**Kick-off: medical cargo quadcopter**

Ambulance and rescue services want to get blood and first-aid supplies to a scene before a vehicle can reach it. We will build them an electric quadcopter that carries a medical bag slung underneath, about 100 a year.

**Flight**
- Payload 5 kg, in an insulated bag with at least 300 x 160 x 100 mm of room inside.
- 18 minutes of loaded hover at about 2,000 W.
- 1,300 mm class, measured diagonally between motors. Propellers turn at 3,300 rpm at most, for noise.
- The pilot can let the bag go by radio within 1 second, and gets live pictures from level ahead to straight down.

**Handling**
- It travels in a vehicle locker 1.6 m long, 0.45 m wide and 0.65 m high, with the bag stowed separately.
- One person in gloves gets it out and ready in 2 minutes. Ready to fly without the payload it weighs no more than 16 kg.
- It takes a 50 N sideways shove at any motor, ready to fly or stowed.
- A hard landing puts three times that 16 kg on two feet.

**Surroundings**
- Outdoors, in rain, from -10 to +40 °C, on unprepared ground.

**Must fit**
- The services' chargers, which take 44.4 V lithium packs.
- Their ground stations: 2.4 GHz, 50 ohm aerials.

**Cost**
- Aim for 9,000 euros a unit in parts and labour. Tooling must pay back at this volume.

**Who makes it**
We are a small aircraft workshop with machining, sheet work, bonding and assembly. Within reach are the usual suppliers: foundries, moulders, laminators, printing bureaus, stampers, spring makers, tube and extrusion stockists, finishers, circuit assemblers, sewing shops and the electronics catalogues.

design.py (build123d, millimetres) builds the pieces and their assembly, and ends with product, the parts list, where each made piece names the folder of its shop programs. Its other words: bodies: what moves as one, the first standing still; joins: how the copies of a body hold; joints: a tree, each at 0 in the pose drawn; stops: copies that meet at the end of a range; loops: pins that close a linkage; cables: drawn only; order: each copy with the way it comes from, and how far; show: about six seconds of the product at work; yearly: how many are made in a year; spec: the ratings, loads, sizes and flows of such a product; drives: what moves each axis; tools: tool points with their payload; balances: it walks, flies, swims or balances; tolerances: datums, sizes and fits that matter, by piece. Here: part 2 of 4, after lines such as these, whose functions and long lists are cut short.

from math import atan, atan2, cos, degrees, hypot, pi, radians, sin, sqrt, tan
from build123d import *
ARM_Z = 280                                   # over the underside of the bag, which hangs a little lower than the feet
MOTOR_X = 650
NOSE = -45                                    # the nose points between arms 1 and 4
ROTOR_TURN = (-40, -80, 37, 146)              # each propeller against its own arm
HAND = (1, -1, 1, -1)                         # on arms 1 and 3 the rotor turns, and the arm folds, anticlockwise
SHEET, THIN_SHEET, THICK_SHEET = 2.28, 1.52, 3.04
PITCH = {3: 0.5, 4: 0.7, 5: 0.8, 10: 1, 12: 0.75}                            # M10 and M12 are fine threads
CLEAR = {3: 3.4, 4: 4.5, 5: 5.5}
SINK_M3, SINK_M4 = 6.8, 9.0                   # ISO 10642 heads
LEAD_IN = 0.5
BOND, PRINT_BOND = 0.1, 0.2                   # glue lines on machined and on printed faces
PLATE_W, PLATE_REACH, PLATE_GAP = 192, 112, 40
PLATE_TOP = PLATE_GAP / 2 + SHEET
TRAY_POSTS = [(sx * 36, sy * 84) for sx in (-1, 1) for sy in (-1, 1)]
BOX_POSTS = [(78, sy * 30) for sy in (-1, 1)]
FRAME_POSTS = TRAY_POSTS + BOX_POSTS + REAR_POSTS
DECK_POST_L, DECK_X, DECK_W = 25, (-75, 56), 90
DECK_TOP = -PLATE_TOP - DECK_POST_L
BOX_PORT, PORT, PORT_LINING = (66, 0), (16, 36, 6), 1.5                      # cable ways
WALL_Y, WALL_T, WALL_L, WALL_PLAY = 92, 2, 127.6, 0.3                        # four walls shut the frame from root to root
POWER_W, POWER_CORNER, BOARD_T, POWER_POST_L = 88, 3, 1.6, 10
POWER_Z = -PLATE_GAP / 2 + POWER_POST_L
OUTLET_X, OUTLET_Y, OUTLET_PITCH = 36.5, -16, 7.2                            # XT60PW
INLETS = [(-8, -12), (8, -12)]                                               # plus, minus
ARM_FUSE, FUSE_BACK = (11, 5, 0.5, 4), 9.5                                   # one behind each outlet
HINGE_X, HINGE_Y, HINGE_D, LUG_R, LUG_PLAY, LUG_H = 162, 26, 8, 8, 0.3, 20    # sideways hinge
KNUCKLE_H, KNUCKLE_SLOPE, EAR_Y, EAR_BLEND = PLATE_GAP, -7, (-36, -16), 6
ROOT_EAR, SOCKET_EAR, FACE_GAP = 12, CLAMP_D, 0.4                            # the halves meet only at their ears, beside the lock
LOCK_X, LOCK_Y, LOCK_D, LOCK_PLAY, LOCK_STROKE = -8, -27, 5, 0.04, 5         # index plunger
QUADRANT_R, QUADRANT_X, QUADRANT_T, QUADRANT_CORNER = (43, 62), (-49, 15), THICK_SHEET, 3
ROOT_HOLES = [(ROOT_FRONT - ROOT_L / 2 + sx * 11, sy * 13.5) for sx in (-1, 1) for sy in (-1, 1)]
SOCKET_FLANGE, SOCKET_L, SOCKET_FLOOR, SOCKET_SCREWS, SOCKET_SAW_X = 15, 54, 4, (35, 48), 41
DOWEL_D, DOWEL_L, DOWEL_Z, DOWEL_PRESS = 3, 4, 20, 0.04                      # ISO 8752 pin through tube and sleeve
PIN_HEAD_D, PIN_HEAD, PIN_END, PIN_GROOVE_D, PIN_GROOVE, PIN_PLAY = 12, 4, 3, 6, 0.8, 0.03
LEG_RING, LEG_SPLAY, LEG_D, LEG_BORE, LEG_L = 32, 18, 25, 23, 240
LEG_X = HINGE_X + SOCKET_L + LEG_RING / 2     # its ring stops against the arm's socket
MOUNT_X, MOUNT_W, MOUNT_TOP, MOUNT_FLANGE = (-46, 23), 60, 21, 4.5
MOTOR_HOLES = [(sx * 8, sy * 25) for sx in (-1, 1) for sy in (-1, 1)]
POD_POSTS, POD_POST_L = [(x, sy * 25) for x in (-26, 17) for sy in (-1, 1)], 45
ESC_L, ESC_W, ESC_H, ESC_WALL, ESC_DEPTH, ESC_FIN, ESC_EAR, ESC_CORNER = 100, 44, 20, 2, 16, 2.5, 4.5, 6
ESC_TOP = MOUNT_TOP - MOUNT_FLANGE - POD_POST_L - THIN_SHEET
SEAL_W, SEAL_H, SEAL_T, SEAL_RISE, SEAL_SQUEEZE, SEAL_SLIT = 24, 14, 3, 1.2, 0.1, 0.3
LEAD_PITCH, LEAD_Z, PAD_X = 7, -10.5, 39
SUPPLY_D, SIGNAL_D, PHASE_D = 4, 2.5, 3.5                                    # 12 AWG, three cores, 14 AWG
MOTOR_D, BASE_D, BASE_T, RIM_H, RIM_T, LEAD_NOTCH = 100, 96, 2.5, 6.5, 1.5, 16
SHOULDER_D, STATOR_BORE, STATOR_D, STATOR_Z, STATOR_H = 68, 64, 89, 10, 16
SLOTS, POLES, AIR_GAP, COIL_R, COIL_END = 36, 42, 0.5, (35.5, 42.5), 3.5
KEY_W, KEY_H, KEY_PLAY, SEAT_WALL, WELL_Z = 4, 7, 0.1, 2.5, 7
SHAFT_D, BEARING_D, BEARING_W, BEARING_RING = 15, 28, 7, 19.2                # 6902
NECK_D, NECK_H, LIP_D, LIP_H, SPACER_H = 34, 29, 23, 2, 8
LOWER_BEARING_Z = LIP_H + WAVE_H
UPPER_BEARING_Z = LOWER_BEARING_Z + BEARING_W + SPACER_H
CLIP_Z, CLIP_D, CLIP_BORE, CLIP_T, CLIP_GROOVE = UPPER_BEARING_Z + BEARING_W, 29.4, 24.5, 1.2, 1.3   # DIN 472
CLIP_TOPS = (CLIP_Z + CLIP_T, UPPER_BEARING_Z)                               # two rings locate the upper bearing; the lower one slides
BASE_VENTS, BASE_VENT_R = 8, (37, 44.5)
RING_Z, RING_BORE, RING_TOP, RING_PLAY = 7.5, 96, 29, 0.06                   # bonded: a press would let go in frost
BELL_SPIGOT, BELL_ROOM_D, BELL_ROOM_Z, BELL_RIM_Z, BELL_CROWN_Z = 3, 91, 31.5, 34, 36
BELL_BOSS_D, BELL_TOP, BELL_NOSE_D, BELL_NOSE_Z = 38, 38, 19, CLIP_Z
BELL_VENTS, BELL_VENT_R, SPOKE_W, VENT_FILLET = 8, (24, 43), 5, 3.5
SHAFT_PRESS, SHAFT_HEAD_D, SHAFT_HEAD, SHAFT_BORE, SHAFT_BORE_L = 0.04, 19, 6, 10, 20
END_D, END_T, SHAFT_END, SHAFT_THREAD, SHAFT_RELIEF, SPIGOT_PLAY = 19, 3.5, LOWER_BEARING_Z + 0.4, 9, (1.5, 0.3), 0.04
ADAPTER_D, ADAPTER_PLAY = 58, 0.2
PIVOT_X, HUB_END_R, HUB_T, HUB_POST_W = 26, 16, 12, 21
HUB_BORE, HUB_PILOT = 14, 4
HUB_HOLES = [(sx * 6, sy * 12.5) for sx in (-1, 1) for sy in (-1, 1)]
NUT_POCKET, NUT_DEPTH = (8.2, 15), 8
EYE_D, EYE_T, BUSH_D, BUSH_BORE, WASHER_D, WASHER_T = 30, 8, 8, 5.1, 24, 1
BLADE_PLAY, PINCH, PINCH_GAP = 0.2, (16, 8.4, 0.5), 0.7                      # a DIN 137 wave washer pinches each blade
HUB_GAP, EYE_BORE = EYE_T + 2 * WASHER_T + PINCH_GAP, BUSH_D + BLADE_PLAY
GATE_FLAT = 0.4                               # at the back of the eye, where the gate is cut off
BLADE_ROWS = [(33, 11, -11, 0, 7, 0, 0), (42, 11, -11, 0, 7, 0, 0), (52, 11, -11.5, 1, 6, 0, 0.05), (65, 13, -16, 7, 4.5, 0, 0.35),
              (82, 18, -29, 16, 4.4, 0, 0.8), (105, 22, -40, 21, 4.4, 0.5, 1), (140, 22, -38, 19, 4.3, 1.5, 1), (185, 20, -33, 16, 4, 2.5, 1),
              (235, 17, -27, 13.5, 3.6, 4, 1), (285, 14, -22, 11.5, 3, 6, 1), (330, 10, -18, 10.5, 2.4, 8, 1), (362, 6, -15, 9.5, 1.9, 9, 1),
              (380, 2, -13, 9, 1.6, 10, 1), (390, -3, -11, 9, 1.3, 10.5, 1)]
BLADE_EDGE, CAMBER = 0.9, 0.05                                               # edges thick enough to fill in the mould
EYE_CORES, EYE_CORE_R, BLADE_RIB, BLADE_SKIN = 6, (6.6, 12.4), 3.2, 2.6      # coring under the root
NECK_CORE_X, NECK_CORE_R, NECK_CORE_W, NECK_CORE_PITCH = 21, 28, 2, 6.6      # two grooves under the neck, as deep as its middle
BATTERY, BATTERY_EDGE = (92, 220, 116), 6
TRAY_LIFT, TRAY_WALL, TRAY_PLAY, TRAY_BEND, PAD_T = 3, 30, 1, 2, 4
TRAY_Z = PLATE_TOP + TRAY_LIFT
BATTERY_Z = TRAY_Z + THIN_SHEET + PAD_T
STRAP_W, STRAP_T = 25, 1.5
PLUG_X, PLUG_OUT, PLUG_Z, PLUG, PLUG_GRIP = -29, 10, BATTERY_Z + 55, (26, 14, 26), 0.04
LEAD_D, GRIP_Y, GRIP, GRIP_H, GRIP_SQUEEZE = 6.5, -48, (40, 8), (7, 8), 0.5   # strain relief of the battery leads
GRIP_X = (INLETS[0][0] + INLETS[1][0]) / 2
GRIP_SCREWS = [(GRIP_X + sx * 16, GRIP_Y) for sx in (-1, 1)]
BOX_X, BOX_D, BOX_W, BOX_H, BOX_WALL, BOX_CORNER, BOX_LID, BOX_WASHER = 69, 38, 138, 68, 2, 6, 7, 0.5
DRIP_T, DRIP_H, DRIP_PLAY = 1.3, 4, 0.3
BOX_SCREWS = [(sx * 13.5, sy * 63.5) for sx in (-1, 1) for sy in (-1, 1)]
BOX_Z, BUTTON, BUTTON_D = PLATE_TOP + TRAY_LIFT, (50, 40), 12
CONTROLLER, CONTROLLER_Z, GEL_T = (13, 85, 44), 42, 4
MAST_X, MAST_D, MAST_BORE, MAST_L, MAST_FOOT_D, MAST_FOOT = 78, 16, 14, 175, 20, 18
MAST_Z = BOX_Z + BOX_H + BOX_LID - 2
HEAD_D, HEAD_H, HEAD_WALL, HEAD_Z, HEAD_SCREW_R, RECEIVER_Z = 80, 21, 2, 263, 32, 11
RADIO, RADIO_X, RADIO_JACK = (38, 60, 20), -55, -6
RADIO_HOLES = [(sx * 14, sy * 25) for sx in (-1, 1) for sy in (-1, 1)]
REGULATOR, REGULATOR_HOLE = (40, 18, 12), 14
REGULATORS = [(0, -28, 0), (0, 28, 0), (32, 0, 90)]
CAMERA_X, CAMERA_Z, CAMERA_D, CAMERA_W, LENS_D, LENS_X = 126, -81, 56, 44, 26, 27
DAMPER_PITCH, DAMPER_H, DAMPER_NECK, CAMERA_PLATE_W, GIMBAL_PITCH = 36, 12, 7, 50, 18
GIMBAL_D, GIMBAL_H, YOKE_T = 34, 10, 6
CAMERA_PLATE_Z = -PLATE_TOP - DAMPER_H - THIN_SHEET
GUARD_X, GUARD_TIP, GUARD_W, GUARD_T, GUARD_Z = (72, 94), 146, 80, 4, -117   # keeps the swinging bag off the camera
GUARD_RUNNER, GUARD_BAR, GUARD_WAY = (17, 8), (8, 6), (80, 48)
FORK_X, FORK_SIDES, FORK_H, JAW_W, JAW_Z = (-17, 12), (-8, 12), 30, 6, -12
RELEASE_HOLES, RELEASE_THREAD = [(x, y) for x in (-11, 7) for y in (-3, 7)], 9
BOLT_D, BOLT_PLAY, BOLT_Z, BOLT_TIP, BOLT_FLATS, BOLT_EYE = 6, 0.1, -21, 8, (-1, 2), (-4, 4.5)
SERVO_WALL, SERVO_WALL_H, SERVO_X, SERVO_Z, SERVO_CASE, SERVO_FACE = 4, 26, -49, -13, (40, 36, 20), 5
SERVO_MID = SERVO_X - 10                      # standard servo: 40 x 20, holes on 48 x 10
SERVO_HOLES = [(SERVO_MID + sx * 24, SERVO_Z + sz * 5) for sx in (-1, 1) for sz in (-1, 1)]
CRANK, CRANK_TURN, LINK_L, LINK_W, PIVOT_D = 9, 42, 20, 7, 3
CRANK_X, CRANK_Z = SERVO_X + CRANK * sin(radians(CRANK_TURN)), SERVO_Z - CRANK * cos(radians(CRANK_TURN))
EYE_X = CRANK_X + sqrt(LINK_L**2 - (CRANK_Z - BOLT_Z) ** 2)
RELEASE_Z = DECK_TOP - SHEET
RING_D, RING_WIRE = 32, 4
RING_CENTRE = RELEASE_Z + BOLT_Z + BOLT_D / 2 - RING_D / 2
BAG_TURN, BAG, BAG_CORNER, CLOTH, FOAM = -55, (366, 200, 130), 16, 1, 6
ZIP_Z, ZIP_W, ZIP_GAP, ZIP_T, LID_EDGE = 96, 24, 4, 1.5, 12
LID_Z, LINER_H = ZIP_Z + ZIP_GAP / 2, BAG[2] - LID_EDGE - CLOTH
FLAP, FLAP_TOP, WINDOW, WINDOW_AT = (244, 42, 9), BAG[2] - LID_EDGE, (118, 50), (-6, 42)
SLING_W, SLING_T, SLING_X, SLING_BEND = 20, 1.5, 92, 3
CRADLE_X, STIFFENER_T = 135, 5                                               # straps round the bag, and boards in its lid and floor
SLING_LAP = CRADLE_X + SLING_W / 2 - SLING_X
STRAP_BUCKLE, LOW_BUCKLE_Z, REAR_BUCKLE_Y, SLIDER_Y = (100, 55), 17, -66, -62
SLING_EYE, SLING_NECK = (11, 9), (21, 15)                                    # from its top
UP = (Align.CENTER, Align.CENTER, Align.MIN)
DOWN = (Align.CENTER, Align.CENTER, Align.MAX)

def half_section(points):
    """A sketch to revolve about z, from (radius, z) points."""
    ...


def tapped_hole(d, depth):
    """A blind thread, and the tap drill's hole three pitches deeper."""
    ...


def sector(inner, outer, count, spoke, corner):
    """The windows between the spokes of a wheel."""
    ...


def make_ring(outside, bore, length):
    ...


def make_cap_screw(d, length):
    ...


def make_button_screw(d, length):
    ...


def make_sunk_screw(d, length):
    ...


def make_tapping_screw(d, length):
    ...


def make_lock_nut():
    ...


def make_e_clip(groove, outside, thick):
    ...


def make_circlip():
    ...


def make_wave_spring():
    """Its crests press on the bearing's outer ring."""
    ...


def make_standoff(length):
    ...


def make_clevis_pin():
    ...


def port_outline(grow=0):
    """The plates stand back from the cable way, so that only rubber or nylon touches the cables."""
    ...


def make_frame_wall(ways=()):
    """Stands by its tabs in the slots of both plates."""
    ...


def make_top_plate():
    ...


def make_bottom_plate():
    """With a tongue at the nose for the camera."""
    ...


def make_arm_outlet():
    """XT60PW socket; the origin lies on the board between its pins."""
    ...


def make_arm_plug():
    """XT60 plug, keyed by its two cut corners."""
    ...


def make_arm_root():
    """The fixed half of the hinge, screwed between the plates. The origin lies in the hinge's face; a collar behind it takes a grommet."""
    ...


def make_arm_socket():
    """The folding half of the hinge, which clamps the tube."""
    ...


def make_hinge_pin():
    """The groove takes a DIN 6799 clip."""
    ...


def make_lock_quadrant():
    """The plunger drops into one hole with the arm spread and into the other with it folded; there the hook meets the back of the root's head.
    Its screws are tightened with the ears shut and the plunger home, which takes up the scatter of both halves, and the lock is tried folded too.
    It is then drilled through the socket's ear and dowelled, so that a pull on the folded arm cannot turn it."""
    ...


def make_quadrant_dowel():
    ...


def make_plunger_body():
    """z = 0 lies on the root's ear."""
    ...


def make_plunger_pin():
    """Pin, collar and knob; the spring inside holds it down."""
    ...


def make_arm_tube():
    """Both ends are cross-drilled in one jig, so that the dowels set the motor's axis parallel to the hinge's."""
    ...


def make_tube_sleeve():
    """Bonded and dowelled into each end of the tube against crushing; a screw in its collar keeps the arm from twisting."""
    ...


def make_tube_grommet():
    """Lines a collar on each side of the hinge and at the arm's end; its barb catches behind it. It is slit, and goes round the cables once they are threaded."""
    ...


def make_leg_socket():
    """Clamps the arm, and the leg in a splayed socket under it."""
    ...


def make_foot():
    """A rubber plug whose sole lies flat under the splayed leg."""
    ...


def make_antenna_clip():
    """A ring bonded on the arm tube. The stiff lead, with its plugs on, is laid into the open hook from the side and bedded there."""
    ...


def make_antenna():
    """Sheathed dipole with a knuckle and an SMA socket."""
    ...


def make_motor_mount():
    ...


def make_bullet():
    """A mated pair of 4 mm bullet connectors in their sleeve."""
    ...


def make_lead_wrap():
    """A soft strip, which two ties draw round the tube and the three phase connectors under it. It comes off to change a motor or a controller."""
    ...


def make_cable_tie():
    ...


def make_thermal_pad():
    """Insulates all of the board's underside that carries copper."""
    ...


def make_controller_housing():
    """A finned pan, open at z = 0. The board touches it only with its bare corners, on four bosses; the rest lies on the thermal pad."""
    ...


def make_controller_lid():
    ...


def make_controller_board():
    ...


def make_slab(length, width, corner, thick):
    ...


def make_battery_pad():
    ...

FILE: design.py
def make_lead_seal(leads, slit=False):
    """Fills the notch in one end of the housing. The lid squeezes it, and its narrow holes grip the three leads; a lead with a plug is laid in through a slit."""
    with BuildPart() as part:
        with BuildSketch():
            Rectangle(SEAL_W, SEAL_H + SEAL_RISE, align=(Align.CENTER, Align.MIN))
            for side, d in zip((-1, 0, 1), leads):
                with Locations((side * LEAD_PITCH, SEAL_H + LEAD_Z)):
                    Circle(round(d * (1 - SEAL_SQUEEZE), 1) / 2, mode=Mode.SUBTRACT)
            if slit:
                Rectangle(SEAL_SLIT, SEAL_H + LEAD_Z, align=(Align.CENTER, Align.MIN), mode=Mode.SUBTRACT)
        extrude(amount=SEAL_T)
    return part.part


def make_supply_seal():
    return make_lead_seal((SUPPLY_D, SIGNAL_D, SUPPLY_D), slit=True)


def make_phase_seal():
    return make_lead_seal((PHASE_D,) * 3)


# ================================================================ motor
def make_stator_carrier():
    seat, bore, top = (STATOR_BORE - SPIGOT_PLAY) / 2, BEARING_D / 2, STATOR_Z + STATOR_H
    grooves = [corner for z in CLIP_TOPS for corner in ((bore, z), (CLIP_D / 2, z), (CLIP_D / 2, z - CLIP_GROOVE), (bore, z - CLIP_GROOVE))]
    with BuildPart() as part:
        revolve(half_section([(LIP_D / 2, 0), (BASE_D / 2 - LEAD_IN, 0), (BASE_D / 2, LEAD_IN), (BASE_D / 2, RIM_H), (SHOULDER_D / 2, RIM_H), (SHOULDER_D / 2, STATOR_Z),
                              (seat, STATOR_Z), (seat, top - LEAD_IN), (seat - LEAD_IN, top), (NECK_D / 2, top), (NECK_D / 2, NECK_H), (bore + LEAD_IN, NECK_H), (bore, NECK_H - LEAD_IN),
                              *grooves, (bore, LIP_H), (LIP_D / 2, LIP_H)]), Axis.Z)
        for z, inner, outer in ((WELL_Z, NECK_D / 2, STATOR_BORE / 2 - SEAT_WALL), (BASE_T, SHOULDER_D / 2, BASE_D / 2 - RIM_T)):
            with BuildSketch(Plane.XY.offset(z)):
                Circle(outer)
                Circle(inner, mode=Mode.SUBTRACT)
            extrude(amount=NECK_H, mode=Mode.SUBTRACT)
        extrude(sector(*BASE_VENT_R, BASE_VENTS, 2 * SPOKE_W, VENT_FILLET), BASE_T, mode=Mode.SUBTRACT)
        with Locations((-BASE_D / 2, 0, BASE_T)):
            Box(8, LEAD_NOTCH, RIM_H, align=UP, mode=Mode.SUBTRACT)
        with Locations((STATOR_BORE / 2, 0, top - KEY_H)):
            Box(8, KEY_W + KEY_PLAY, KEY_H, align=UP, mode=Mode.SUBTRACT)
        with Locations(*MOTOR_HOLES):
            Hole(2)
    return part.part


def make_stator():
    """36 wound teeth, with a key in the bore."""
    with BuildPart() as part:
        with BuildSketch():
            Circle(STATOR_D / 2)
            Circle(STATOR_BORE / 2, mode=Mode.SUBTRACT)
            with PolarLocations(COIL_R[0], SLOTS, start_angle=180 / SLOTS):
                Rectangle(STATOR_D, 1, align=(Align.MIN, Align.CENTER), mode=Mode.SUBTRACT)
        extrude(amount=STATOR_H)
        with BuildSketch(Plane.YZ.offset(COIL_R[0])) as coil:
            with Locations((0, STATOR_H / 2)):
                SlotOverall(STATOR_H + 2 * COIL_END, 5, rotation=90)
        turn = extrude(coil.sketch, COIL_R[1] - COIL_R[0], mode=Mode.PRIVATE)
        with PolarLocations(0, SLOTS):
            add(turn)
        with Locations((STATOR_BORE / 2, 0, STATOR_H)):
            Box(2 * SEAT_WALL - 1, KEY_W, KEY_H - 0.5, align=DOWN)
    return part.part


def make_magnets():
    """42 arc magnets in a thin comb that spaces them."""
    inner = STATOR_D / 2 + AIR_GAP
    with BuildPart() as part:
        with BuildSketch():
            Circle((RING_BORE - BOND) / 2)
            Circle(inner, mode=Mode.SUBTRACT)
            with PolarLocations(inner, POLES):
                Rectangle(5, 1.2, mode=Mode.SUBTRACT)
        extrude(amount=STATOR_H)
    return part.part


def make_flux_ring():
    outer, inner, high = MOTOR_D / 2, RING_BORE / 2, RING_TOP - RING_Z
    with BuildPart() as part:
        revolve(half_section([(inner, 0), (outer - LEAD_IN, 0), (outer, LEAD_IN), (outer, high), (inner + LEAD_IN, high), (inner, high - LEAD_IN)]), Axis.Z)
    return part.part


def make_bell():
    """The rotor's cap: its spokes fan air through the windings, and the propeller sits on its boss."""
    spigot, bore, low = (RING_BORE - RING_PLAY) / 2, (SHAFT_D - SHAFT_PRESS) / 2, RING_TOP - BELL_SPIGOT
    with BuildPart() as part:
        revolve(half_section([(bore, BELL_NOSE_Z), (BELL_NOSE_D / 2, BELL_NOSE_Z), (BELL_NOSE_D / 2, BELL_ROOM_Z), (BELL_ROOM_D / 2, BELL_ROOM_Z), (BELL_ROOM_D / 2, low),
                              (spigot - LEAD_IN, low), (spigot, low + LEAD_IN), (spigot, RING_TOP), (MOTOR_D / 2, RING_TOP), (MOTOR_D / 2, BELL_RIM_Z - 1), (MOTOR_D / 2 - 1, BELL_RIM_Z),
                              (BELL_BOSS_D / 2, BELL_CROWN_Z), (BELL_BOSS_D / 2, BELL_TOP - LEAD_IN), (BELL_BOSS_D / 2 - LEAD_IN, BELL_TOP), (bore + LEAD_IN, BELL_TOP), (bore, BELL_TOP - LEAD_IN)]), Axis.Z)
        extrude(sector(*BELL_VENT_R, BELL_VENTS, SPOKE_W, VENT_FILLET), BELL_TOP, mode=Mode.SUBTRACT)
        with Locations(*HUB_HOLES):
            Hole(2)
    return part.part


def make_shaft():
    """Shrunk into the warmed bell. Its head takes the thrust and centres the hub."""
    r, head, top, end, core = SHAFT_D / 2, (SHAFT_HEAD_D - SPIGOT_PLAY) / 2, BELL_TOP + SHAFT_HEAD, SHAFT_END, (4 - PITCH[4]) / 2
    relief_z, relief_r = BELL_TOP - SHAFT_RELIEF[0], r - SHAFT_RELIEF[1]
    with BuildPart() as part:
        revolve(half_section([(2, end), (r - LEAD_IN, end), (r, end + LEAD_IN), (r, relief_z), (relief_r, relief_z), (relief_r, BELL_TOP), (head, BELL_TOP), (head, top - LEAD_IN),
                              (head - LEAD_IN, top), (SHAFT_BORE / 2, top), (SHAFT_BORE / 2, top - SHAFT_BORE_L), (core, top - SHAFT_BORE_L - 2), (core, end + SHAFT_THREAD),
                              (2, end + SHAFT_THREAD)]), Axis.Z)
    return part.part


def make_end_washer():
    with BuildPart() as part:
        Cylinder(END_D / 2, END_T, align=DOWN)
        CounterSinkHole(CLEAR[4] / 2, SINK_M4 / 2, END_T, 90)
    return part.part


# ================================================================ propeller
def make_adapter():
    """A bright disc that carries the hub's seat out past the bell's boss and shuts the nut pockets."""
    with BuildPart() as part:
        with BuildSketch():
            Circle(ADAPTER_D / 2)
            Circle((SHAFT_HEAD_D + ADAPTER_PLAY) / 2, mode=Mode.SUBTRACT)
            with Locations(*HUB_HOLES):
                Circle(CLEAR[4] / 2, mode=Mode.SUBTRACT)
        extrude(amount=THICK_SHEET)
    return part.part


def hub_outline():
    lean = (BELL_BOSS_D / 2 - HUB_END_R) / PIVOT_X
    across = sqrt(1 - lean**2)
    with BuildSketch() as sketch:
        Circle(BELL_BOSS_D / 2)
        with GridLocations(2 * PIVOT_X, 1, 2, 1):
            Circle(HUB_END_R)
        near, far = (BELL_BOSS_D / 2 * lean, BELL_BOSS_D / 2 * across), (PIVOT_X + HUB_END_R * lean, HUB_END_R * across)
        for turn in (0, 180):
            Polygon((near[0], -near[1]), (far[0], -far[1]), far, near, align=None, rotation=turn)
        with Locations(*HUB_HOLES):
            Circle(CLEAR[4] / 2, mode=Mode.SUBTRACT)
        with GridLocations(2 * PIVOT_X, 1, 2, 1):
            Circle(CLEAR[5] / 2, mode=Mode.SUBTRACT)
    return sketch.sketch


def make_hub():
    """The post between the blades carries the top plate and stops them when they are folded."""
    with BuildPart() as part:
        extrude(hub_outline(), HUB_T + HUB_GAP)
        with Locations((0, 0, HUB_T)), PolarLocations(HUB_POST_W / 2, 2):
            Box(2 * PIVOT_X, 2 * BELL_BOSS_D, HUB_GAP, align=(Align.MIN, Align.CENTER, Align.MIN), mode=Mode.SUBTRACT)
        Cylinder(SHAFT_HEAD_D / 2, HUB_PILOT, align=UP, mode=Mode.SUBTRACT)
        Cone(SHAFT_HEAD_D / 2 + LEAD_IN, SHAFT_HEAD_D / 2, LEAD_IN, align=UP, mode=Mode.SUBTRACT)
        Hole(HUB_BORE / 2)
        with BuildSketch():
            with GridLocations(2 * PIVOT_X, 1, 2, 1):
                SlotOverall(NUT_POCKET[1], NUT_POCKET[0])
        extrude(amount=NUT_DEPTH, mode=Mode.SUBTRACT)
    return part.part


def make_hub_plate():
    with BuildPart() as part:
        extrude(hub_outline(), THICK_SHEET)
        Hole(HUB_BORE / 2)
    return part.part


def blade_points(row):
    """The mean line and the half thickness of a section, from the leading to the trailing edge."""
    radius, lead, trail, twist, thick, rise, foil = row
    for k in range(13):
        u = (1 - cos(radians(15 * k))) / 2
        y = lead + (trail - lead) * u
        wing = 2.6 * sqrt(u) * (1 - u)
        bar = abs(1 - abs(2 * u - 1) ** 3) ** 0.6
        mean = rise + y * tan(radians(twist)) + foil * CAMBER * (lead - trail) * 4 * u * (1 - u)
        yield radius - PIVOT_X, y, mean, (BLADE_EDGE + (thick - BLADE_EDGE) * (foil * wing + (1 - foil) * bar)) / 2


def blade_section(row):
    top, under = ([Vector(x, y, mean + side * half) for x, y, mean, half in blade_points(row)] for side in (1, -1))
    skins = [Edge.make_spline(side, parameters=list(range(len(side)))) for side in (top, under[::-1])]
    return Face(Wire([skins[0], Edge.make_line(top[-1], under[-1]), skins[1], Edge.make_line(under[0], top[0])]))


def blade_loft():
    with BuildPart() as part:
        loft([blade_section(row) for row in BLADE_ROWS])
    return part.part


def eye_cores():
    """A drafted ring under the eye, crossed by ribs."""
    (inner, outer), low, high, rib = EYE_CORE_R, -EYE_T / 2, EYE_T / 2 - BLADE_SKIN, BLADE_RIB / 2
    draft = (high - low) * tan(radians(1))
    with BuildPart() as part:
        revolve(half_section([(inner, low), (outer, low), (outer - draft, high), (inner + draft, high)]), Axis.Z)
        with BuildSketch(*[Plane.YZ.rotated((0, 0, 360 * k / EYE_CORES)) for k in range(EYE_CORES)]):
            Polygon((-rib, low), (rib, low), (rib + draft, high), (-rib - draft, high), align=None)
        extrude(amount=EYE_D / 2, mode=Mode.SUBTRACT)
    return part.part


def neck_core():
    """A drafted disc: the groove that it leaves runs out in an arc, with no notch where the neck bends at each turn."""
    half, draft = NECK_CORE_W / 2, NECK_CORE_R * tan(radians(1.5))
    with BuildPart() as part:
        revolve(half_section([(0, -half - draft), (NECK_CORE_R, -half), (NECK_CORE_R, half), (0, half + draft)]), Axis.Z)
        fillet(part.edges().filter_by(GeomType.CIRCLE), 0.6)
    return part.part


def make_blade_ccw():
    """Lifts when it turns anticlockwise."""
    r, draft = EYE_D / 2, EYE_T / 2 * tan(radians(1.5))
    with BuildPart() as part:
        add(blade_loft())
        revolve(half_section([(0, -EYE_T / 2), (r - draft, -EYE_T / 2), (r, 0), (r - draft, EYE_T / 2), (0, EYE_T / 2)]), Axis.Z)
        with BuildSketch(Plane.XZ):
            flat, lean = GATE_FLAT - r, EYE_T * tan(radians(1))
            Polygon((flat, 0), (flat + lean, EYE_T), (-2 * r, EYE_T), (-2 * r, -EYE_T), (flat + lean, -EYE_T), align=None)
        extrude(amount=r, both=True, mode=Mode.SUBTRACT)
        Hole(EYE_BORE / 2)
        add(eye_cores(), mode=Mode.SUBTRACT)
        groove = neck_core()
        with Locations((NECK_CORE_X, 0, -NECK_CORE_R)), GridLocations(1, NECK_CORE_PITCH, 1, 2):
            add(groove, rotation=(90, 0, 0), mode=Mode.SUBTRACT)
    return part.part


def make_blade_cw():
    with BuildPart() as part:
        add(make_blade_ccw())
        mirror(about=Plane.XZ, mode=Mode.REPLACE)
    return part.part


def make_pivot_bush():
    with BuildPart() as part:
        Cylinder(BUSH_D / 2, HUB_GAP, align=UP)
        chamfer(part.edges().filter_by(GeomType.CIRCLE), 0.3)
        Hole(BUSH_BORE / 2)
    return part.part


def make_inner_spacer():
    return make_ring(BELL_NOSE_D - 0.5, SHAFT_D + 0.1, SPACER_H)


# ================================================================ battery
TRAY_W, TRAY_L = BATTERY[0] + 2 * TRAY_PLAY, BATTERY[1] + 2 * TRAY_PLAY


def tray_section(inside):
    """A channel of thin sheet with two upright flanges."""
    with BuildSketch() as sketch:
        RectangleRounded(inside + 2 * THIN_SHEET, 3 * TRAY_WALL, TRAY_BEND + THIN_SHEET, align=(Align.CENTER, Align.MIN))
        with Locations((0, THIN_SHEET)):
            RectangleRounded(inside, 3 * TRAY_WALL, TRAY_BEND, align=(Align.CENTER, Align.MIN), mode=Mode.SUBTRACT)
        Rectangle(2 * inside, 2 * TRAY_WALL, mode=Mode.INTERSECT)
    return sketch.sketch


def make_battery_tray():
    """The strap runs in a notch in each end."""
    with BuildPart() as part:
        extrude(Plane.XZ * tray_section(TRAY_W), TRAY_L / 2 - TRAY_BEND - 2, both=True)
        extrude(Plane.YZ * tray_section(TRAY_L), TRAY_W / 2 - TRAY_BEND - 2, both=True)
        with PolarLocations(BATTERY[1] / 2 - TRAY_BEND - 1.5, 2, start_angle=90):
            Box(TRAY_WALL, STRAP_W + 1, TRAY_WALL, align=(Align.MIN, Align.CENTER, Align.MIN), mode=Mode.SUBTRACT)
        with BuildSketch():
            with GridLocations(1, 62, 1, 3):
                RectangleRounded(36, 50, 8)
            with Locations(*TRAY_POSTS):
                Circle(CLEAR[3] / 2)
        extrude(amount=THIN_SHEET, mode=Mode.SUBTRACT)
    return part.part


def make_battery():
    """Cased pack of twelve pouch cells, with a cap on each end."""
    with BuildPart() as part:
        Box(*BATTERY, align=UP)
        fillet(part.edges(), BATTERY_EDGE)
        with BuildSketch(Plane.XZ) as seam:
            with Locations((0, BATTERY[2] / 2)):
                Rectangle(2 * BATTERY[0], 2 * BATTERY[2])
                RectangleRounded(BATTERY[0] - 2, BATTERY[2] - 2, BATTERY_EDGE - 1, mode=Mode.SUBTRACT)
        groove = extrude(seam.sketch, 0.75, both=True, mode=Mode.PRIVATE)
        with GridLocations(1, BATTERY[1] - 36, 1, 2):
            add(groove, mode=Mode.SUBTRACT)
    return part.part


def make_battery_panel():
    """The pack's end panel with its gauge and its downward socket. y = 0 lies on the case."""
    with BuildPart() as part:
        with BuildSketch(Plane.XZ):
            with Locations((PLUG_X, 58)):
                RectangleRounded(PLUG[0] + 2, 56, 5)
        extrude(amount=2)
        with Locations((PLUG_X, 0, PLUG_Z - BATTERY_Z)):
            Box(PLUG[0] + 2, PLUG[1] + 4, 26, align=(Align.CENTER, Align.MAX, Align.MIN))
            with Locations((0, -PLUG_OUT, 0)):
                Box(PLUG[0] - 4, PLUG[1] - 4, 12, align=UP, mode=Mode.SUBTRACT)
        with Locations(Plane.XZ.offset(PLUG[1] + 4)), Locations((PLUG_X, 74)), GridLocations(5, 1, 5, 1):
            Cylinder(1.5, 0.6, align=UP)
    return part.part


def make_battery_plug():
    """Anti-spark plug, pushed up into the socket. z = 0 lies at the socket's mouth."""
    with BuildPart() as part:
        Box(PLUG[0], PLUG[1] - 2, PLUG[2], align=DOWN)
        fillet(part.edges().filter_by(Axis.Z), 3)
        Box(PLUG[0] - 4 + PLUG_GRIP, PLUG[1] - 4 + PLUG_GRIP, 11, align=UP)
    return part.part


def grip_half(high, hole):
    """One jaw of the clamp that holds both battery leads in nylon, clear of the top plate; z = 0 lies on the leads' axes."""
    with BuildPart() as part:
        with BuildSketch():
            RectangleRounded(*GRIP, 2)
        extrude(amount=high)
        with BuildSketch(Plane.XZ):
            with Locations(*[(x - GRIP_X, 0) for x, _ in INLETS]):
                SlotCenterToCenter(2 * GRIP_SQUEEZE, LEAD_D - GRIP_SQUEEZE)
        extrude(amount=GRIP[1], both=True, mode=Mode.SUBTRACT)
        with Locations(*[(x - GRIP_X, 0) for x, _ in GRIP_SCREWS]):
            Hole(hole / 2)
    return part.part


def make_grip_saddle():
    return grip_half(GRIP_H[0], CLEAR[3])


def make_cord_grip():
    return grip_half(GRIP_H[1], 2.3)


def make_battery_strap():
    """A loop lengthwise round tray and battery."""
    half, top = BATTERY[1] / 2, BATTERY_Z - TRAY_Z + BATTERY[2]
    with BuildPart() as part:
        with BuildSketch(Plane.YZ):
            with Locations((0, top / 2)):
                RectangleRounded(2 * (half + STRAP_T), top + 2 * STRAP_T, TRAY_BEND + 1 + STRAP_T)
                RectangleRounded(2 * half, top, TRAY_BEND + 1, mode=Mode.SUBTRACT)
        extrude(amount=STRAP_W / 2, both=True)
        with Locations((0, -half - STRAP_T, 0.7 * top)):
            Box(STRAP_W, 3, 22, align=(Align.CENTER, Align.MAX, Align.CENTER))
    return part.part


# ================================================================ avionics
def make_avionics_box():
    """Stands before the battery on a foot, clear of the screw heads of the arm roots."""
    port = (BOX_PORT[0] - BOX_X, 0)
    with BuildPart() as part:
        with BuildSketch():
            RectangleRounded(BOX_D, BOX_W, BOX_CORNER)
        extrude(amount=BOX_H)
        with BuildSketch(Plane.XY.offset(BOX_WALL + 1)):
            RectangleRounded(BOX_D - 2 * BOX_WALL, BOX_W - 2 * BOX_WALL, BOX_CORNER - BOX_WALL)
            with Locations(*BOX_SCREWS):
                Circle(4.5, mode=Mode.SUBTRACT)
        extrude(amount=BOX_H, mode=Mode.SUBTRACT)
        with BuildSketch():
            RectangleRounded(BOX_D, 2 * BOX_POSTS[1][1] + 12, 2)
        extrude(amount=-TRAY_LIFT)
        with BuildSketch(Plane.XY.offset(-TRAY_LIFT)):
            with Locations(port):
                add(port_outline())
            with Locations(*[(x - BOX_X, y) for x, y in BOX_POSTS]):
                Circle(CLEAR[3] / 2)
        extrude(amount=TRAY_LIFT + BOX_WALL + 1, mode=Mode.SUBTRACT)
        with Locations(*[(x, y, BOX_H) for x, y in BOX_SCREWS]):
            Hole(1.15, 12)
        with Locations(Plane.YZ.offset(BOX_D / 2)), Locations(BUTTON):
            Hole(BUTTON_D / 2 + 0.2, 2 * BOX_WALL)
    return part.part


def make_avionics_lid():
    """Its skirt sheds rain past the joint, and its boss is the foot of the mast."""
    out = DRIP_PLAY + DRIP_T
    with BuildPart() as part:
        with BuildSketch(Plane.XY.offset(-DRIP_H)):
            RectangleRounded(BOX_D + 2 * out, BOX_W + 2 * out, BOX_CORNER + out)
        extrude(amount=BOX_LID + DRIP_H)
        fillet(part.edges().group_by(Axis.Z)[-1], 2)
        with BuildSketch():
            RectangleRounded(BOX_D + 2 * DRIP_PLAY, BOX_W + 2 * DRIP_PLAY, BOX_CORNER + DRIP_PLAY)
        extrude(amount=-DRIP_H, mode=Mode.SUBTRACT)
        with BuildSketch():
            RectangleRounded(BOX_D - 2 * BOX_WALL - 0.6, BOX_W - 26, 2)
            RectangleRounded(BOX_D - 4 * BOX_WALL - 0.6, BOX_W - 26 - 2 * BOX_WALL, 1, mode=Mode.SUBTRACT)
        extrude(amount=-3)
        with Locations((MAST_X - BOX_X, 0, 0)):
            Cylinder(MAST_FOOT_D / 2, BOX_LID + MAST_FOOT, align=UP)
            Hole(MAST_BORE / 2 - 2)
            with Locations((0, 0, BOX_LID - 2)):
                Cylinder(MAST_D / 2 + PRINT_BOND, 2 * MAST_FOOT, align=UP, mode=Mode.SUBTRACT)
        with Locations(*BOX_SCREWS):
            Hole(1.7)
    return part.part


def make_flight_controller():
    with BuildPart() as part:
        Box(*CONTROLLER)
        fillet(part.edges().filter_by(Axis.X), 4)
        with Locations((CONTROLLER[0] / 2, 0, 0)), GridLocations(1, 15, 1, 5), Locations((0, 0, 13), (0, 0, -13)):
            Box(4, 11, 4.5, mode=Mode.SUBTRACT)
    return part.part


def make_push_button():
    r = BUTTON_D / 2
    with BuildPart() as part:
        revolve(half_section([(0, 3), (r - 2, 3), (r - 2, 1.5), (r + 0.5, 1.5), (r + 1.5, 0), (r, 0), (r, -14), (0, -14)]), Axis.Z)
        Box(6, 0.8, 18, align=DOWN)
    return part.part


def make_button_nut():
    with BuildPart() as part:
        with BuildSketch():
            RegularPolygon(7, 6, major_radius=False)
            Circle(BUTTON_D / 2, mode=Mode.SUBTRACT)
        extrude(amount=-2)
    return part.part


def make_head_base():
    """The floor of the satellite head, with the mast's socket inside."""
    with BuildPart() as part:
        Cylinder(HEAD_D / 2, HEAD_WALL, align=UP)
        Cylinder(HEAD_D / 2 - HEAD_WALL - 0.3, HEAD_WALL + 2, align=UP)
        with Locations((0, 0, HEAD_WALL)):
            Cylinder(HEAD_D / 2 - 2 * HEAD_WALL, 2, align=UP, mode=Mode.SUBTRACT)
        Cylinder(MAST_FOOT_D / 2, RECEIVER_Z, align=UP)
        with PolarLocations(17, 3, start_angle=60):
            Box(16, 2, RECEIVER_Z, align=UP)
        Cylinder(MAST_D / 2 + PRINT_BOND, MAST_Z + MAST_L - HEAD_Z, align=UP, mode=Mode.SUBTRACT)
        with Locations((0, 0, RECEIVER_Z - 1)):
            Hole(MAST_BORE / 2 - 2)
        with PolarLocations(HEAD_SCREW_R, 3):
            Hole(1.3)
    return part.part


def make_head_cap():
    with BuildPart() as part:
        Cylinder(HEAD_D / 2, HEAD_H - HEAD_WALL, align=UP)
        fillet(part.edges().sort_by(Axis.Z)[-1], 2.5)
        Cylinder(HEAD_D / 2 - HEAD_WALL, HEAD_H - 2 * HEAD_WALL, align=UP, mode=Mode.SUBTRACT)
        with PolarLocations(HEAD_SCREW_R, 3):
            Cylinder(3, HEAD_H - 2 * HEAD_WALL, align=UP)
            Cylinder(0.9, 8, align=UP, mode=Mode.SUBTRACT)
    return part.part


def make_receiver():
    """Satellite receiver and compass under a ceramic patch."""
    with BuildPart() as part:
        Cylinder(27, BOARD_T, align=UP)
        Box(25, 25, BOARD_T + 4, align=UP)
    return part.part


def make_radio():
    with BuildPart() as part:
        Box(*RADIO, align=UP)
        fillet(part.edges().filter_by(Axis.Z), 3)
        with Locations((0, 0, RADIO[2])), GridLocations(5, 1, 6, 1):
            Box(2, RADIO[1], 2, align=DOWN, mode=Mode.SUBTRACT)
        with Locations((RADIO_JACK, 0, RADIO[2] / 2)):
            Cylinder(3.2, RADIO[1] + 16, rotation=(90, 0, 0))
        with Locations(*RADIO_HOLES):
            Cylinder(1.5, 7, align=UP, mode=Mode.SUBTRACT)
    return part.part


def make_regulator():
    with BuildPart() as part:
        Box(*REGULATOR, align=UP)
        fillet(part.edges().filter_by(Axis.Z), 2)
        with Locations((0, 0, REGULATOR[2])), GridLocations(1, 4, 1, 4):
            Box(REGULATOR[0], 1.6, 2, align=DOWN, mode=Mode.SUBTRACT)
        with GridLocations(2 * REGULATOR_HOLE, 1, 2, 1):
            Cylinder(1.5, 7, align=UP, mode=Mode.SUBTRACT)
    return part.part


# ================================================================ camera
def make_damper():
    """A rubber ball with a button at each end; z = 0 lies on the lower plate."""
    neck, ball = DAMPER_NECK / 2, DAMPER_H / 2
    with BuildPart() as part:
        with BuildSketch(Plane.XZ):
            with BuildLine():
                Polyline((5, DAMPER_H), (neck, DAMPER_H), (neck, DAMPER_H + SHEET), (5, DAMPER_H + SHEET), (5, DAMPER_H + SHEET + 2), (2, DAMPER_H + SHEET + 2),
                         (2, -THIN_SHEET - 2), (5, -THIN_SHEET - 2), (5, -THIN_SHEET), (neck, -THIN_SHEET), (neck, 0), (5, 0))
                ThreePointArc((5, 0), (ball + 0.5, ball), (5, DAMPER_H))
            make_face()
        revolve(axis=Axis.Z)
    return part.part


def make_camera_plate():
    with BuildPart() as part:
        with BuildSketch():
            RectangleRounded(CAMERA_PLATE_W, CAMERA_PLATE_W, 7)
            Circle(5, mode=Mode.SUBTRACT)
            with GridLocations(DAMPER_PITCH, DAMPER_PITCH, 2, 2):
                Circle(DAMPER_NECK / 2, mode=Mode.SUBTRACT)
            with PolarLocations(GIMBAL_PITCH / 2, 4):
                Circle(CLEAR[3] / 2, mode=Mode.SUBTRACT)
        extrude(amount=THIN_SHEET)
    return part.part


def make_gimbal_base():
    with BuildPart() as part:
        Cylinder(GIMBAL_D / 2, GIMBAL_H, align=DOWN)
        chamfer(part.edges().sort_by(Axis.Z)[0], 1)
        Cylinder(5, GIMBAL_H + YOKE_T - 1, align=DOWN)
        with PolarLocations(GIMBAL_PITCH / 2, 4):
            Hole(1.5, 6)
    return part.part


YOKE_H = CAMERA_PLATE_Z - GIMBAL_H - 0.1 - CAMERA_Z


def make_gimbal_yoke():
    """The origin lies on the tilt axis."""
    with BuildPart() as part:
        with BuildSketch(Plane.YZ):
            RectangleRounded(CAMERA_W + 2 * YOKE_T + 0.2, 2 * YOKE_H, 12)
            RectangleRounded(CAMERA_W + 0.2, 2 * (YOKE_H - YOKE_T), 6, mode=Mode.SUBTRACT)
            split(bisect_by=Plane.XZ, keep=Keep.BOTTOM)
        extrude(amount=9, both=True)
        with Locations((0, 0, YOKE_H)):
            Cylinder(GIMBAL_D / 2 - 1, YOKE_T, align=DOWN)
            Hole(5.05, YOKE_T - 1)
        for side in (Plane.XZ, Plane.ZX):
            with Locations(side.offset(CAMERA_W / 2 + 0.1)):
                Cylinder(15, YOKE_T + 2, align=UP)
                Cylinder(4.05, YOKE_T, align=UP, mode=Mode.SUBTRACT)
    return part.part


def make_camera():
    with BuildPart() as part:
        Sphere(CAMERA_D / 2, rotation=(90, 0, 0))
        with Locations((LENS_X, 0)):
            Box(2 * CAMERA_D, CAMERA_W, CAMERA_D, align=(Align.MAX, Align.CENTER, Align.CENTER), mode=Mode.INTERSECT)
        Cylinder(4, CAMERA_W + 2 * YOKE_T - 1, rotation=(90, 0, 0))
        with Locations(Plane.YZ):
            Cylinder(LENS_D / 2, LENS_X, align=UP)
            with Locations((0, 0, LENS_X)):
                Cone(LENS_D / 2 - 5, LENS_D / 2 - 2, 4, align=DOWN, mode=Mode.SUBTRACT)
    return part.part


def make_camera_guard():
    """Two runners, outside the camera's sweep and 6 below it, on which the lid of a swinging bag comes to rest. In the coordinates of the frame."""
    (rear, front), top = GUARD_X, -PLATE_TOP
    with BuildPart() as part:
        with BuildSketch(Plane.XZ) as side:
            Polygon((rear, top), (rear, GUARD_Z), (GUARD_TIP, GUARD_Z), (GUARD_TIP, GUARD_Z + GUARD_RUNNER[1]), (front, GUARD_Z + GUARD_RUNNER[0]), (front, top), align=None)
            fillet([v for v in side.vertices() if v.Y < top - 1 and v.X < GUARD_TIP], 10)
            fillet(side.vertices().group_by(Axis.X)[-1], 3.5)
        extrude(amount=GUARD_W / 2, both=True)
        with BuildSketch(Plane.YZ):
            with Locations((0, top - GUARD_T)):
                RectangleRounded(GUARD_W - 2 * GUARD_T, -GUARD_Z, 2, align=(Align.CENTER, Align.MAX))
        extrude(amount=GUARD_TIP, mode=Mode.SUBTRACT)
        with Locations((front - 2, 0, GUARD_Z)):
            Box(GUARD_BAR[0], GUARD_W, GUARD_BAR[1], align=(Align.MAX, Align.CENTER, Align.MIN))
        with Locations((GUARD_WAY[0], 0, top)):
            Box(front, GUARD_WAY[1], GUARD_T, align=(Align.MAX, Align.CENTER, Align.MAX), mode=Mode.SUBTRACT)
        with Locations(*[(x, y, top) for x, y in BOX_POSTS]):
            Hole(CLEAR[3] / 2, GUARD_T)
    return part.part

# ================================================================ load release
def make_release_body():
    """A fork that bears the bolt on both sides of the ring, with a wall for the servo."""
    wall_end = SERVO_HOLES[0][0] - 5
    with BuildPart() as part:
        with BuildSketch(Plane.XZ.offset(-FORK_SIDES[1])) as side:
            Polygon((wall_end, 0), (wall_end, -SERVO_WALL_H), (FORK_X[0] - FORK_H + SERVO_WALL_H, -SERVO_WALL_H), (FORK_X[0], -FORK_H), (FORK_X[1], -FORK_H), (FORK_X[1], 0), align=None)
            fillet([v for v in side.vertices() if v.Y < 0 and v.X < FORK_X[0] - 1], 3)
            chamfer(side.vertices().group_by(Axis.X)[-1].sort_by(Axis.Y)[0], 3)
            with Locations((0, JAW_Z)):
                SlotOverall(FORK_H, JAW_W, rotation=90, align=(Align.MAX, Align.CENTER), mode=Mode.SUBTRACT)
            with Locations((SERVO_MID, SERVO_Z)):
                RectangleRounded(SERVO_CASE[0] + 0.6, SERVO_CASE[2] + 0.6, 2.2, mode=Mode.SUBTRACT)
            with Locations(*SERVO_HOLES):
                Circle(1.5, mode=Mode.SUBTRACT)
        extrude(amount=FORK_SIDES[1] - FORK_SIDES[0])
        with Locations((FORK_X[0], FORK_SIDES[1] - SERVO_WALL, 0)):
            Box(-wall_end, FORK_H, 2 * FORK_H, align=Align.MAX, mode=Mode.SUBTRACT)
        with Locations(Plane.YZ), Locations((0, BOLT_Z)):
            Hole(BOLT_D / 2)
        with Locations(*RELEASE_HOLES):
            tapped_hole(3, RELEASE_THREAD)
    return part.part


def make_release_bolt():
    """Along x from its eye."""
    r, end, tip = (BOLT_D - BOLT_PLAY) / 2, BOLT_EYE[0], BOLT_TIP - EYE_X
    with BuildPart() as part:
        with BuildSketch():
            Polygon((end, 0), (tip, 0), (tip, r - 1), (tip - 1, r), (end + LEAD_IN, r), (end, r - LEAD_IN), align=None)
        revolve(axis=Axis.X)
        with Locations((BOLT_EYE[1], BOLT_FLATS[0] - BOLT_D / 2, 0), (BOLT_EYE[1], BOLT_FLATS[1] + BOLT_D / 2, 0)):
            Box(10, BOLT_D, BOLT_D, align=(Align.MAX, Align.CENTER, Align.CENTER), mode=Mode.SUBTRACT)
        with Locations(Plane.XZ):
            Hole(PIVOT_D / 2)
    return part.part


def make_release_link():
    with BuildPart() as part:
        with BuildSketch():
            with Locations((LINK_L / 2, 0)):
                SlotCenterToCenter(LINK_L, LINK_W)
                with GridLocations(LINK_L, 1, 2, 1):
                    Circle(PIVOT_D / 2 + 0.1, mode=Mode.SUBTRACT)
        extrude(amount=THIN_SHEET)
    return part.part


def make_servo():
    """In the coordinates of the release body."""
    with BuildPart() as part:
        with BuildSketch(Plane.XZ.offset(-SERVO_FACE)):
            with Locations((SERVO_MID, SERVO_Z)):
                RectangleRounded(SERVO_CASE[0], SERVO_CASE[2], 2)
        extrude(amount=-SERVO_CASE[1])
        with BuildSketch(Plane.XZ.offset(-FORK_SIDES[1])):
            with Locations((SERVO_MID, SERVO_Z)):
                RectangleRounded(54, SERVO_CASE[2] - 2, 2)
            with Locations(*SERVO_HOLES):
                Circle(CLEAR[3] / 2, mode=Mode.SUBTRACT)
        extrude(amount=-2.5)
        with Locations(Plane.XZ.offset(-SERVO_FACE)), Locations((SERVO_X, SERVO_Z)):
            Hole(3.03, 8)
    return part.part


def make_servo_horn():
    """On the servo's splined shaft, which runs along +y; the arm points along x."""
    with BuildPart() as part:
        with BuildSketch(Plane.XZ.offset(-BOLT_FLATS[0])):
            Circle(4.5)
            with Locations((CRANK / 2, 0)):
                SlotCenterToCenter(CRANK, LINK_W)
            with Locations((CRANK, 0)):
                Circle(PIVOT_D / 2, mode=Mode.SUBTRACT)
        extrude(amount=BOLT_FLATS[0] - BOLT_FLATS[1])
        with Locations(Plane.ZX):
            Cylinder(3, SERVO_FACE + 7.9, align=UP)
    return part.part


# ================================================================ bag
def make_load_ring():
    with BuildPart() as part:
        Torus((RING_D + RING_WIRE) / 2, RING_WIRE / 2, rotation=(0, 90, 0))
    return part.part


def bag_outline(grow=0):
    with BuildSketch() as sketch:
        RectangleRounded(BAG[0] + 2 * grow, BAG[1] + 2 * grow, BAG_CORNER + grow)
    return sketch.sketch


def make_bag_band(grow, thick, high):
    with BuildPart() as part:
        extrude(bag_outline(grow), high)
        extrude(bag_outline(grow - thick), high, mode=Mode.SUBTRACT)
    return part.part


def make_bag_wall():
    """One band of coated cloth, closed by a seam at the back."""
    return make_bag_band(0, CLOTH, ZIP_Z - ZIP_GAP / 2)


def make_bag_liner():
    """Insulating foam"""
    return make_bag_band(-CLOTH, FOAM, LINER_H)


def make_bag_floor():
    with BuildPart() as part:
        extrude(bag_outline(-CLOTH), CLOTH)
    return part.part


def make_liner_pad():
    with BuildPart() as part:
        extrude(bag_outline(-CLOTH - FOAM), FOAM)
    return part.part


def make_lid_pad():
    """Lies under the lid's board and closes on the top of the liner. Its soft edge is glued to the lid's cloth, because glue doesn't hold on the board; z = 0 lies at the lid's rim."""
    with BuildPart() as part:
        add(lid_body(CLOTH))
        with Locations((0, 0, BAG[2] - CLOTH - STIFFENER_T - FOAM - LID_Z)):
            Box(BAG[0], BAG[1], FOAM, align=UP, mode=Mode.INTERSECT)
    return part.part


def make_stiffener():
    """Keeps the floor flat under the load, and the lid from bunching under the sling."""
    with BuildPart() as part:
        extrude(bag_outline(-LID_EDGE), STIFFENER_T)
    return part.part


def make_cradle_strap():
    """Runs under the floor, up both walls and over the sling's end, so that the zip carries no load."""
    with BuildPart() as part:
        for grow, mode in ((SLING_T, Mode.ADD), (0, Mode.SUBTRACT)):
            with BuildSketch(Plane.YZ) as loop:
                with Locations((0, -grow)):
                    Rectangle(BAG[1] + 2 * (ZIP_T + grow), BAG[2] + SLING_T + 2 * grow, align=(Align.CENTER, Align.MIN))
                fillet(loop.vertices().group_by(Axis.Y)[-1], LID_EDGE + ZIP_T + grow)
                fillet(loop.vertices().group_by(Axis.Y)[0], ZIP_T + grow)
            extrude(amount=SLING_W / 2, both=True, mode=mode)
    return part.part


def lid_body(inset):
    with BuildPart() as part:
        extrude(bag_outline(-inset), BAG[2] - LID_Z - inset)
        fillet(part.edges().group_by(Axis.Z)[-1], LID_EDGE - inset)
    return part.part


def make_bag_lid():
    with BuildPart() as part:
        add(lid_body(0))
        add(lid_body(CLOTH), mode=Mode.SUBTRACT)
    return part.part


SLING_TOP = ARM_Z + RING_CENTRE - sqrt((RING_D / 2) ** 2 - (SLING_W / 2) ** 2) + SLING_T / 2 + 0.3 - BAG[2] - SLING_T
SLING_HALF = [(SLING_X + SLING_LAP, SLING_T / 2), (SLING_X, SLING_T / 2), *[(SLING_T / 2 + 0.02, SLING_TOP - down) for down in SLING_NECK],
              (SLING_EYE[0] / 2, SLING_TOP - SLING_EYE[1]), (SLING_EYE[0] / 2, SLING_TOP)]
SLING_PATH = [(-x, z) for x, z in SLING_HALF] + SLING_HALF[::-1]


def make_sling():
    """Webbing, bar-tacked into an eye round the ring and box-stitched to the lid and to a cradle strap at each end; z = 0 lies on the lid."""
    with BuildPart() as part:
        with BuildSketch(Plane.XZ):
            with BuildLine() as path:
                FilletPolyline(*SLING_PATH, radius=SLING_BEND)
            trace(path.line, SLING_T)
        extrude(amount=SLING_W / 2, both=True)
    return part.part


def make_zip():
    """A heavy zip all round joins lid and wall; its slider stands at the front."""
    with BuildPart() as part:
        extrude(bag_outline(ZIP_T), ZIP_W / 2, both=True)
        with BuildSketch():
            add(bag_outline(2 * ZIP_T))
            add(bag_outline(ZIP_T / 2), mode=Mode.SUBTRACT)
        extrude(amount=ZIP_GAP / 2, both=True, mode=Mode.SUBTRACT)
        with Locations((BAG[0] / 2, SLIDER_Y, 0)):
            Box(7, 22, 11, align=(Align.MIN, Align.CENTER, Align.CENTER))
        extrude(bag_outline(), ZIP_W, both=True, mode=Mode.SUBTRACT)
    return part.part


def flap_body(inset):
    with BuildPart() as part:
        with BuildSketch():
            RectangleRounded(FLAP[0] - 2 * inset, FLAP[1] - 2 * inset, FLAP[2] + 3 - inset)
        extrude(amount=FLAP[2] - inset)
        fillet(part.edges().group_by(Axis.Z)[-1], FLAP[2] - 1 - inset)
    return part.part


def make_zip_flap():
    """A padded flap on each long side, which hangs from the lid over the zip."""
    with BuildPart() as part:
        add(flap_body(0))
        add(flap_body(CLOTH), mode=Mode.SUBTRACT)
    return part.part


def make_shoulder_strap():
    """Lies slack along one side of the bag; y counts from the bag's underside."""
    with BuildPart() as part:
        with BuildSketch():
            with BuildLine():
                low = ThreePointArc((-165, 57), (20, 39), (165, 48))
                high = ThreePointArc((-165, 83), (20, 65), (165, 74))
                Line(low @ 0, high @ 0)
                Line(low @ 1, high @ 1)
            make_face()
        extrude(amount=SLING_T)
    return part.part


def make_buckle():
    with BuildPart() as part:
        with BuildSketch():
            RectangleRounded(30, 26, 5)
            with GridLocations(12, 1, 2, 1):
                RectangleRounded(5, 18, 2, mode=Mode.SUBTRACT)
        extrude(amount=7)
    return part.part


# ================================================================ places
FLIP = Rot(180, 0, 0)
ALONG_X = Rot(0, 90, 0)
ARMS = [Pos(0, 0, ARM_Z) * Rot(0, 0, 90 * k) for k in range(4)]
HINGES = [arm * Pos(HINGE_X, 0, 0) for arm in ARMS]
KNUCKLES = [hinge if hand > 0 else hinge * FLIP for hinge, hand in zip(HINGES, HAND)]   # root and socket lie upside down on arms 2 and 4
HINGE_AXES = [hinge * Pos(0, hand * HINGE_Y, KNUCKLE_H / 2) * Rot(0, 0, -90 * hand) for hinge, hand in zip(HINGES, HAND)]
PLUNGERS = [hinge * Pos(LOCK_X, hand * LOCK_Y, ROOT_EAR / 2) for hinge, hand in zip(HINGES, HAND)]
QUADRANTS = [Pos(0, 0, -(SOCKET_EAR + QUADRANT_T) / 2) * knuckle * Pos(0, 0, -QUADRANT_T / 2) for knuckle in KNUCKLES]
LEGS = [arm * Pos(LEG_X, 0, 0) for arm in ARMS]
PODS = [arm * Pos(MOTOR_X, 0, 0) for arm in ARMS]
SLEEVES = [place for knuckle, pod in zip(KNUCKLES, PODS) for place in (knuckle * Pos(SOCKET_FLOOR, 0, 0) * ALONG_X * Rot(0, 0, 180), pod * Pos(MOUNT_X[1], 0, 0) * Rot(0, -90, 0))]
CONTROLLERS = [pod * Pos(0, 0, ESC_TOP) for pod in PODS]
MOTORS = [pod * Pos(0, 0, MOUNT_TOP) for pod in PODS]
ROTORS = [motor * Rot(0, 0, turn) for motor, turn in zip(MOTORS, ROTOR_TURN)]
HUBS = [rotor * Pos(0, 0, BELL_TOP + THICK_SHEET) for rotor in ROTORS]
PIVOTS = [hub * Rot(0, 0, turn) * Pos(PIVOT_X, 0, HUB_T) for hub in HUBS for turn in (0, 180)]
FRAME = Pos(0, 0, ARM_Z) * Rot(0, 0, NOSE)
WALLS = [FRAME * Rot(0, 0, turn) * Pos(0, WALL_T / 2 - WALL_Y, 0) * Rot(90, 0, 0) for turn in range(0, 360, 90)]
OUTLETS = [FRAME * Rot(0, 0, 90 * k) * Pos(OUTLET_X, OUTLET_Y, POWER_Z + BOARD_T) for k in range(4)]
AVIONICS = FRAME * Pos(BOX_X, 0, BOX_Z)
HEAD = FRAME * Pos(MAST_X, 0, HEAD_Z)
GIMBAL = FRAME * Pos(CAMERA_X, 0, CAMERA_PLATE_Z)
CAMERA = FRAME * Pos(CAMERA_X, 0, CAMERA_Z)
RELEASE = FRAME * Pos(0, 0, RELEASE_Z)
LINK = RELEASE * Pos(CRANK_X, BOLT_FLATS[0] - 0.1, CRANK_Z) * Rot(0, degrees(atan((CRANK_Z - BOLT_Z) / (EYE_X - CRANK_X))), 0) * Rot(90, 0, 0)
CARGO = Pos(0, 0, SLING_T) * Rot(0, 0, BAG_TURN)
BAG_SIDES = [CARGO * Rot(0, 0, turn) * Pos(0, -BAG[1] / 2, 0) * Rot(90, 0, 0) for turn in (0, 180)]
PLUG_Y = -BATTERY[1] / 2 - PLUG_OUT


def at(places, points, z=0, turn=Rot()):
    """Every point in every place."""
    return [place * Pos(x, y, z) * turn for place in places for x, y in points]


def point(place, *xyz):
    return [round(v, 3) for v in (place * Pos(*xyz)).position]


def way(place, *xyz):
    return [round(v, 5) for v in (place * Pos(*xyz)).position - place.position]


if __name__ == "__main__":
    m3x6, m3x8, m3x12, m3x16, m4x10, m4x35, m5x25 = (make_button_screw(*size) for size in ((3, 6), (3, 8), (3, 12), (3, 16), (4, 10), (4, 35), (5, 25)))
    cap_m3x10, cap_m3x30, cap_m4x10, cap_m4x12 = (make_cap_screw(*size) for size in ((3, 10), (3, 30), (4, 10), (4, 12)))
    sunk_m3x12, sunk_m4x10 = make_sunk_screw(3, 12), make_sunk_screw(4, 10)
    frame_post, deck_post, pod_post, board_post = (make_standoff(length) for length in (PLATE_GAP, DECK_POST_L, POD_POST_L, POWER_POST_L))
    tray_spacer, box_washer, frame_wall, tube_grommet = make_ring(8, 3.2, TRAY_LIFT), make_ring(7, 3.2, BOX_WASHER), make_frame_wall(), make_tube_grommet()
    root, socket, hinge_pin, sleeve, quadrant_dowel = make_arm_root(), make_arm_socket(), make_hinge_pin(), make_tube_sleeve(), make_quadrant_dowel()
    quadrant, plunger_body, plunger_pin, dowel = make_lock_quadrant(), make_plunger_body(), make_plunger_pin(), make_ring(DOWEL_D + DOWEL_PRESS, 1.8, DOWEL_L)
    hinge_clip, link_clip, clevis_pin = make_e_clip(PIN_GROOVE_D, 12, 0.7), make_e_clip(2.3, 6, 0.6), make_clevis_pin()
    arm_tube, leg_tube, cable_tie = make_arm_tube(), make_ring(LEG_D, LEG_BORE, LEG_L), make_cable_tie()
    leg_socket, foot, mount, wrap, bullet = make_leg_socket(), make_foot(), make_motor_mount(), make_lead_wrap(), make_bullet()
    housing, lid, board, thermal_pad = make_controller_housing(), make_controller_lid(), make_controller_board(), make_thermal_pad()
    supply_seal, phase_seal, notch = make_supply_seal(), make_phase_seal(), Pos(0, ESC_L / 2 - ESC_WALL + SEAL_T, -SEAL_H) * Rot(90, 0, 0)
    carrier, stator, magnets, flux_ring, bell, shaft = make_stator_carrier(), make_stator(), make_magnets(), make_flux_ring(), make_bell(), make_shaft()
    outer_ring, inner_ring = make_ring(BEARING_D, BEARING_RING + 0.1, BEARING_W), make_ring(BEARING_RING, SHAFT_D, BEARING_W)
    wave_spring, inner_spacer, circlip, end_washer = make_wave_spring(), make_inner_spacer(), make_circlip(), make_end_washer()
    hub, hub_plate, blade_ccw, blade_cw, bush, nut = make_hub(), make_hub_plate(), make_blade_ccw(), make_blade_cw(), make_pivot_bush(), make_lock_nut()
    adapter, blade_washer, battery_pad, gel_pad = make_adapter(), make_ring(WASHER_D, EYE_BORE, WASHER_T), make_battery_pad(), make_slab(14, 14, 2, GEL_T)
    outlet, plug, arm_fuse, regulator, damper = make_arm_outlet(), make_arm_plug(), make_slab(*ARM_FUSE), make_regulator(), make_damper()
    lid_screw, head_screw, wave_washer = make_tapping_screw(2.9, 16), make_tapping_screw(2.2, 9.5), make_ring(*PINCH)
    antenna, antenna_clip, buckle, flap, stiffener, cradle_strap = make_antenna(), make_antenna_clip(), make_buckle(), make_zip_flap(), make_stiffener(), make_cradle_strap()
    bearings = [motor * Pos(0, 0, z) for motor in MOTORS for z in (LOWER_BEARING_Z, UPPER_BEARING_Z)]
    regulators = [FRAME * Pos(x, y, DECK_TOP) * Rot(0, 0, turn) for x, y, turn in REGULATORS]
    link_eyes = [LINK * Pos(x, 0, THIN_SHEET + 0.1) for x in (0, LINK_L)]
    pairs = [(-REGULATOR_HOLE, 0), (REGULATOR_HOLE, 0)]
    corners = [(sx * DAMPER_PITCH / 2, sy * DAMPER_PITCH / 2) for sx in (-1, 1) for sy in (-1, 1)]
    box_rear = -BOX_D / 2 + BOX_WALL
    side_buckles = [CARGO * Pos(-BAG[0] / 2 - ZIP_T, REAR_BUCKLE_Y, ZIP_Z) * Rot(0, -90, 0), BAG_SIDES[0] * Pos(*STRAP_BUCKLE, SLING_T),
                    *[BAG_SIDES[0] * Pos(x, LOW_BUCKLE_Z, ZIP_T + SLING_T) * Rot(0, 0, 90) for x in (-CRADLE_X, CRADLE_X)]]

    assembly = Compound(children=[
        FRAME * Pos(0, 0, -PLATE_TOP) * make_bottom_plate(),  # Bottom plate-1
        FRAME * Pos(0, 0, PLATE_GAP / 2) * make_top_plate(),  # Top plate-1
        *[place * root for place in KNUCKLES],  # Arm root
        *[place * m4x10 for place in at(HINGES, ROOT_HOLES, -PLATE_TOP, FLIP) + at(HINGES, ROOT_HOLES, PLATE_TOP)],  # Root screw, thread lock
        *[place * frame_post for place in at([FRAME], FRAME_POSTS, -PLATE_GAP / 2)],  # Frame standoff
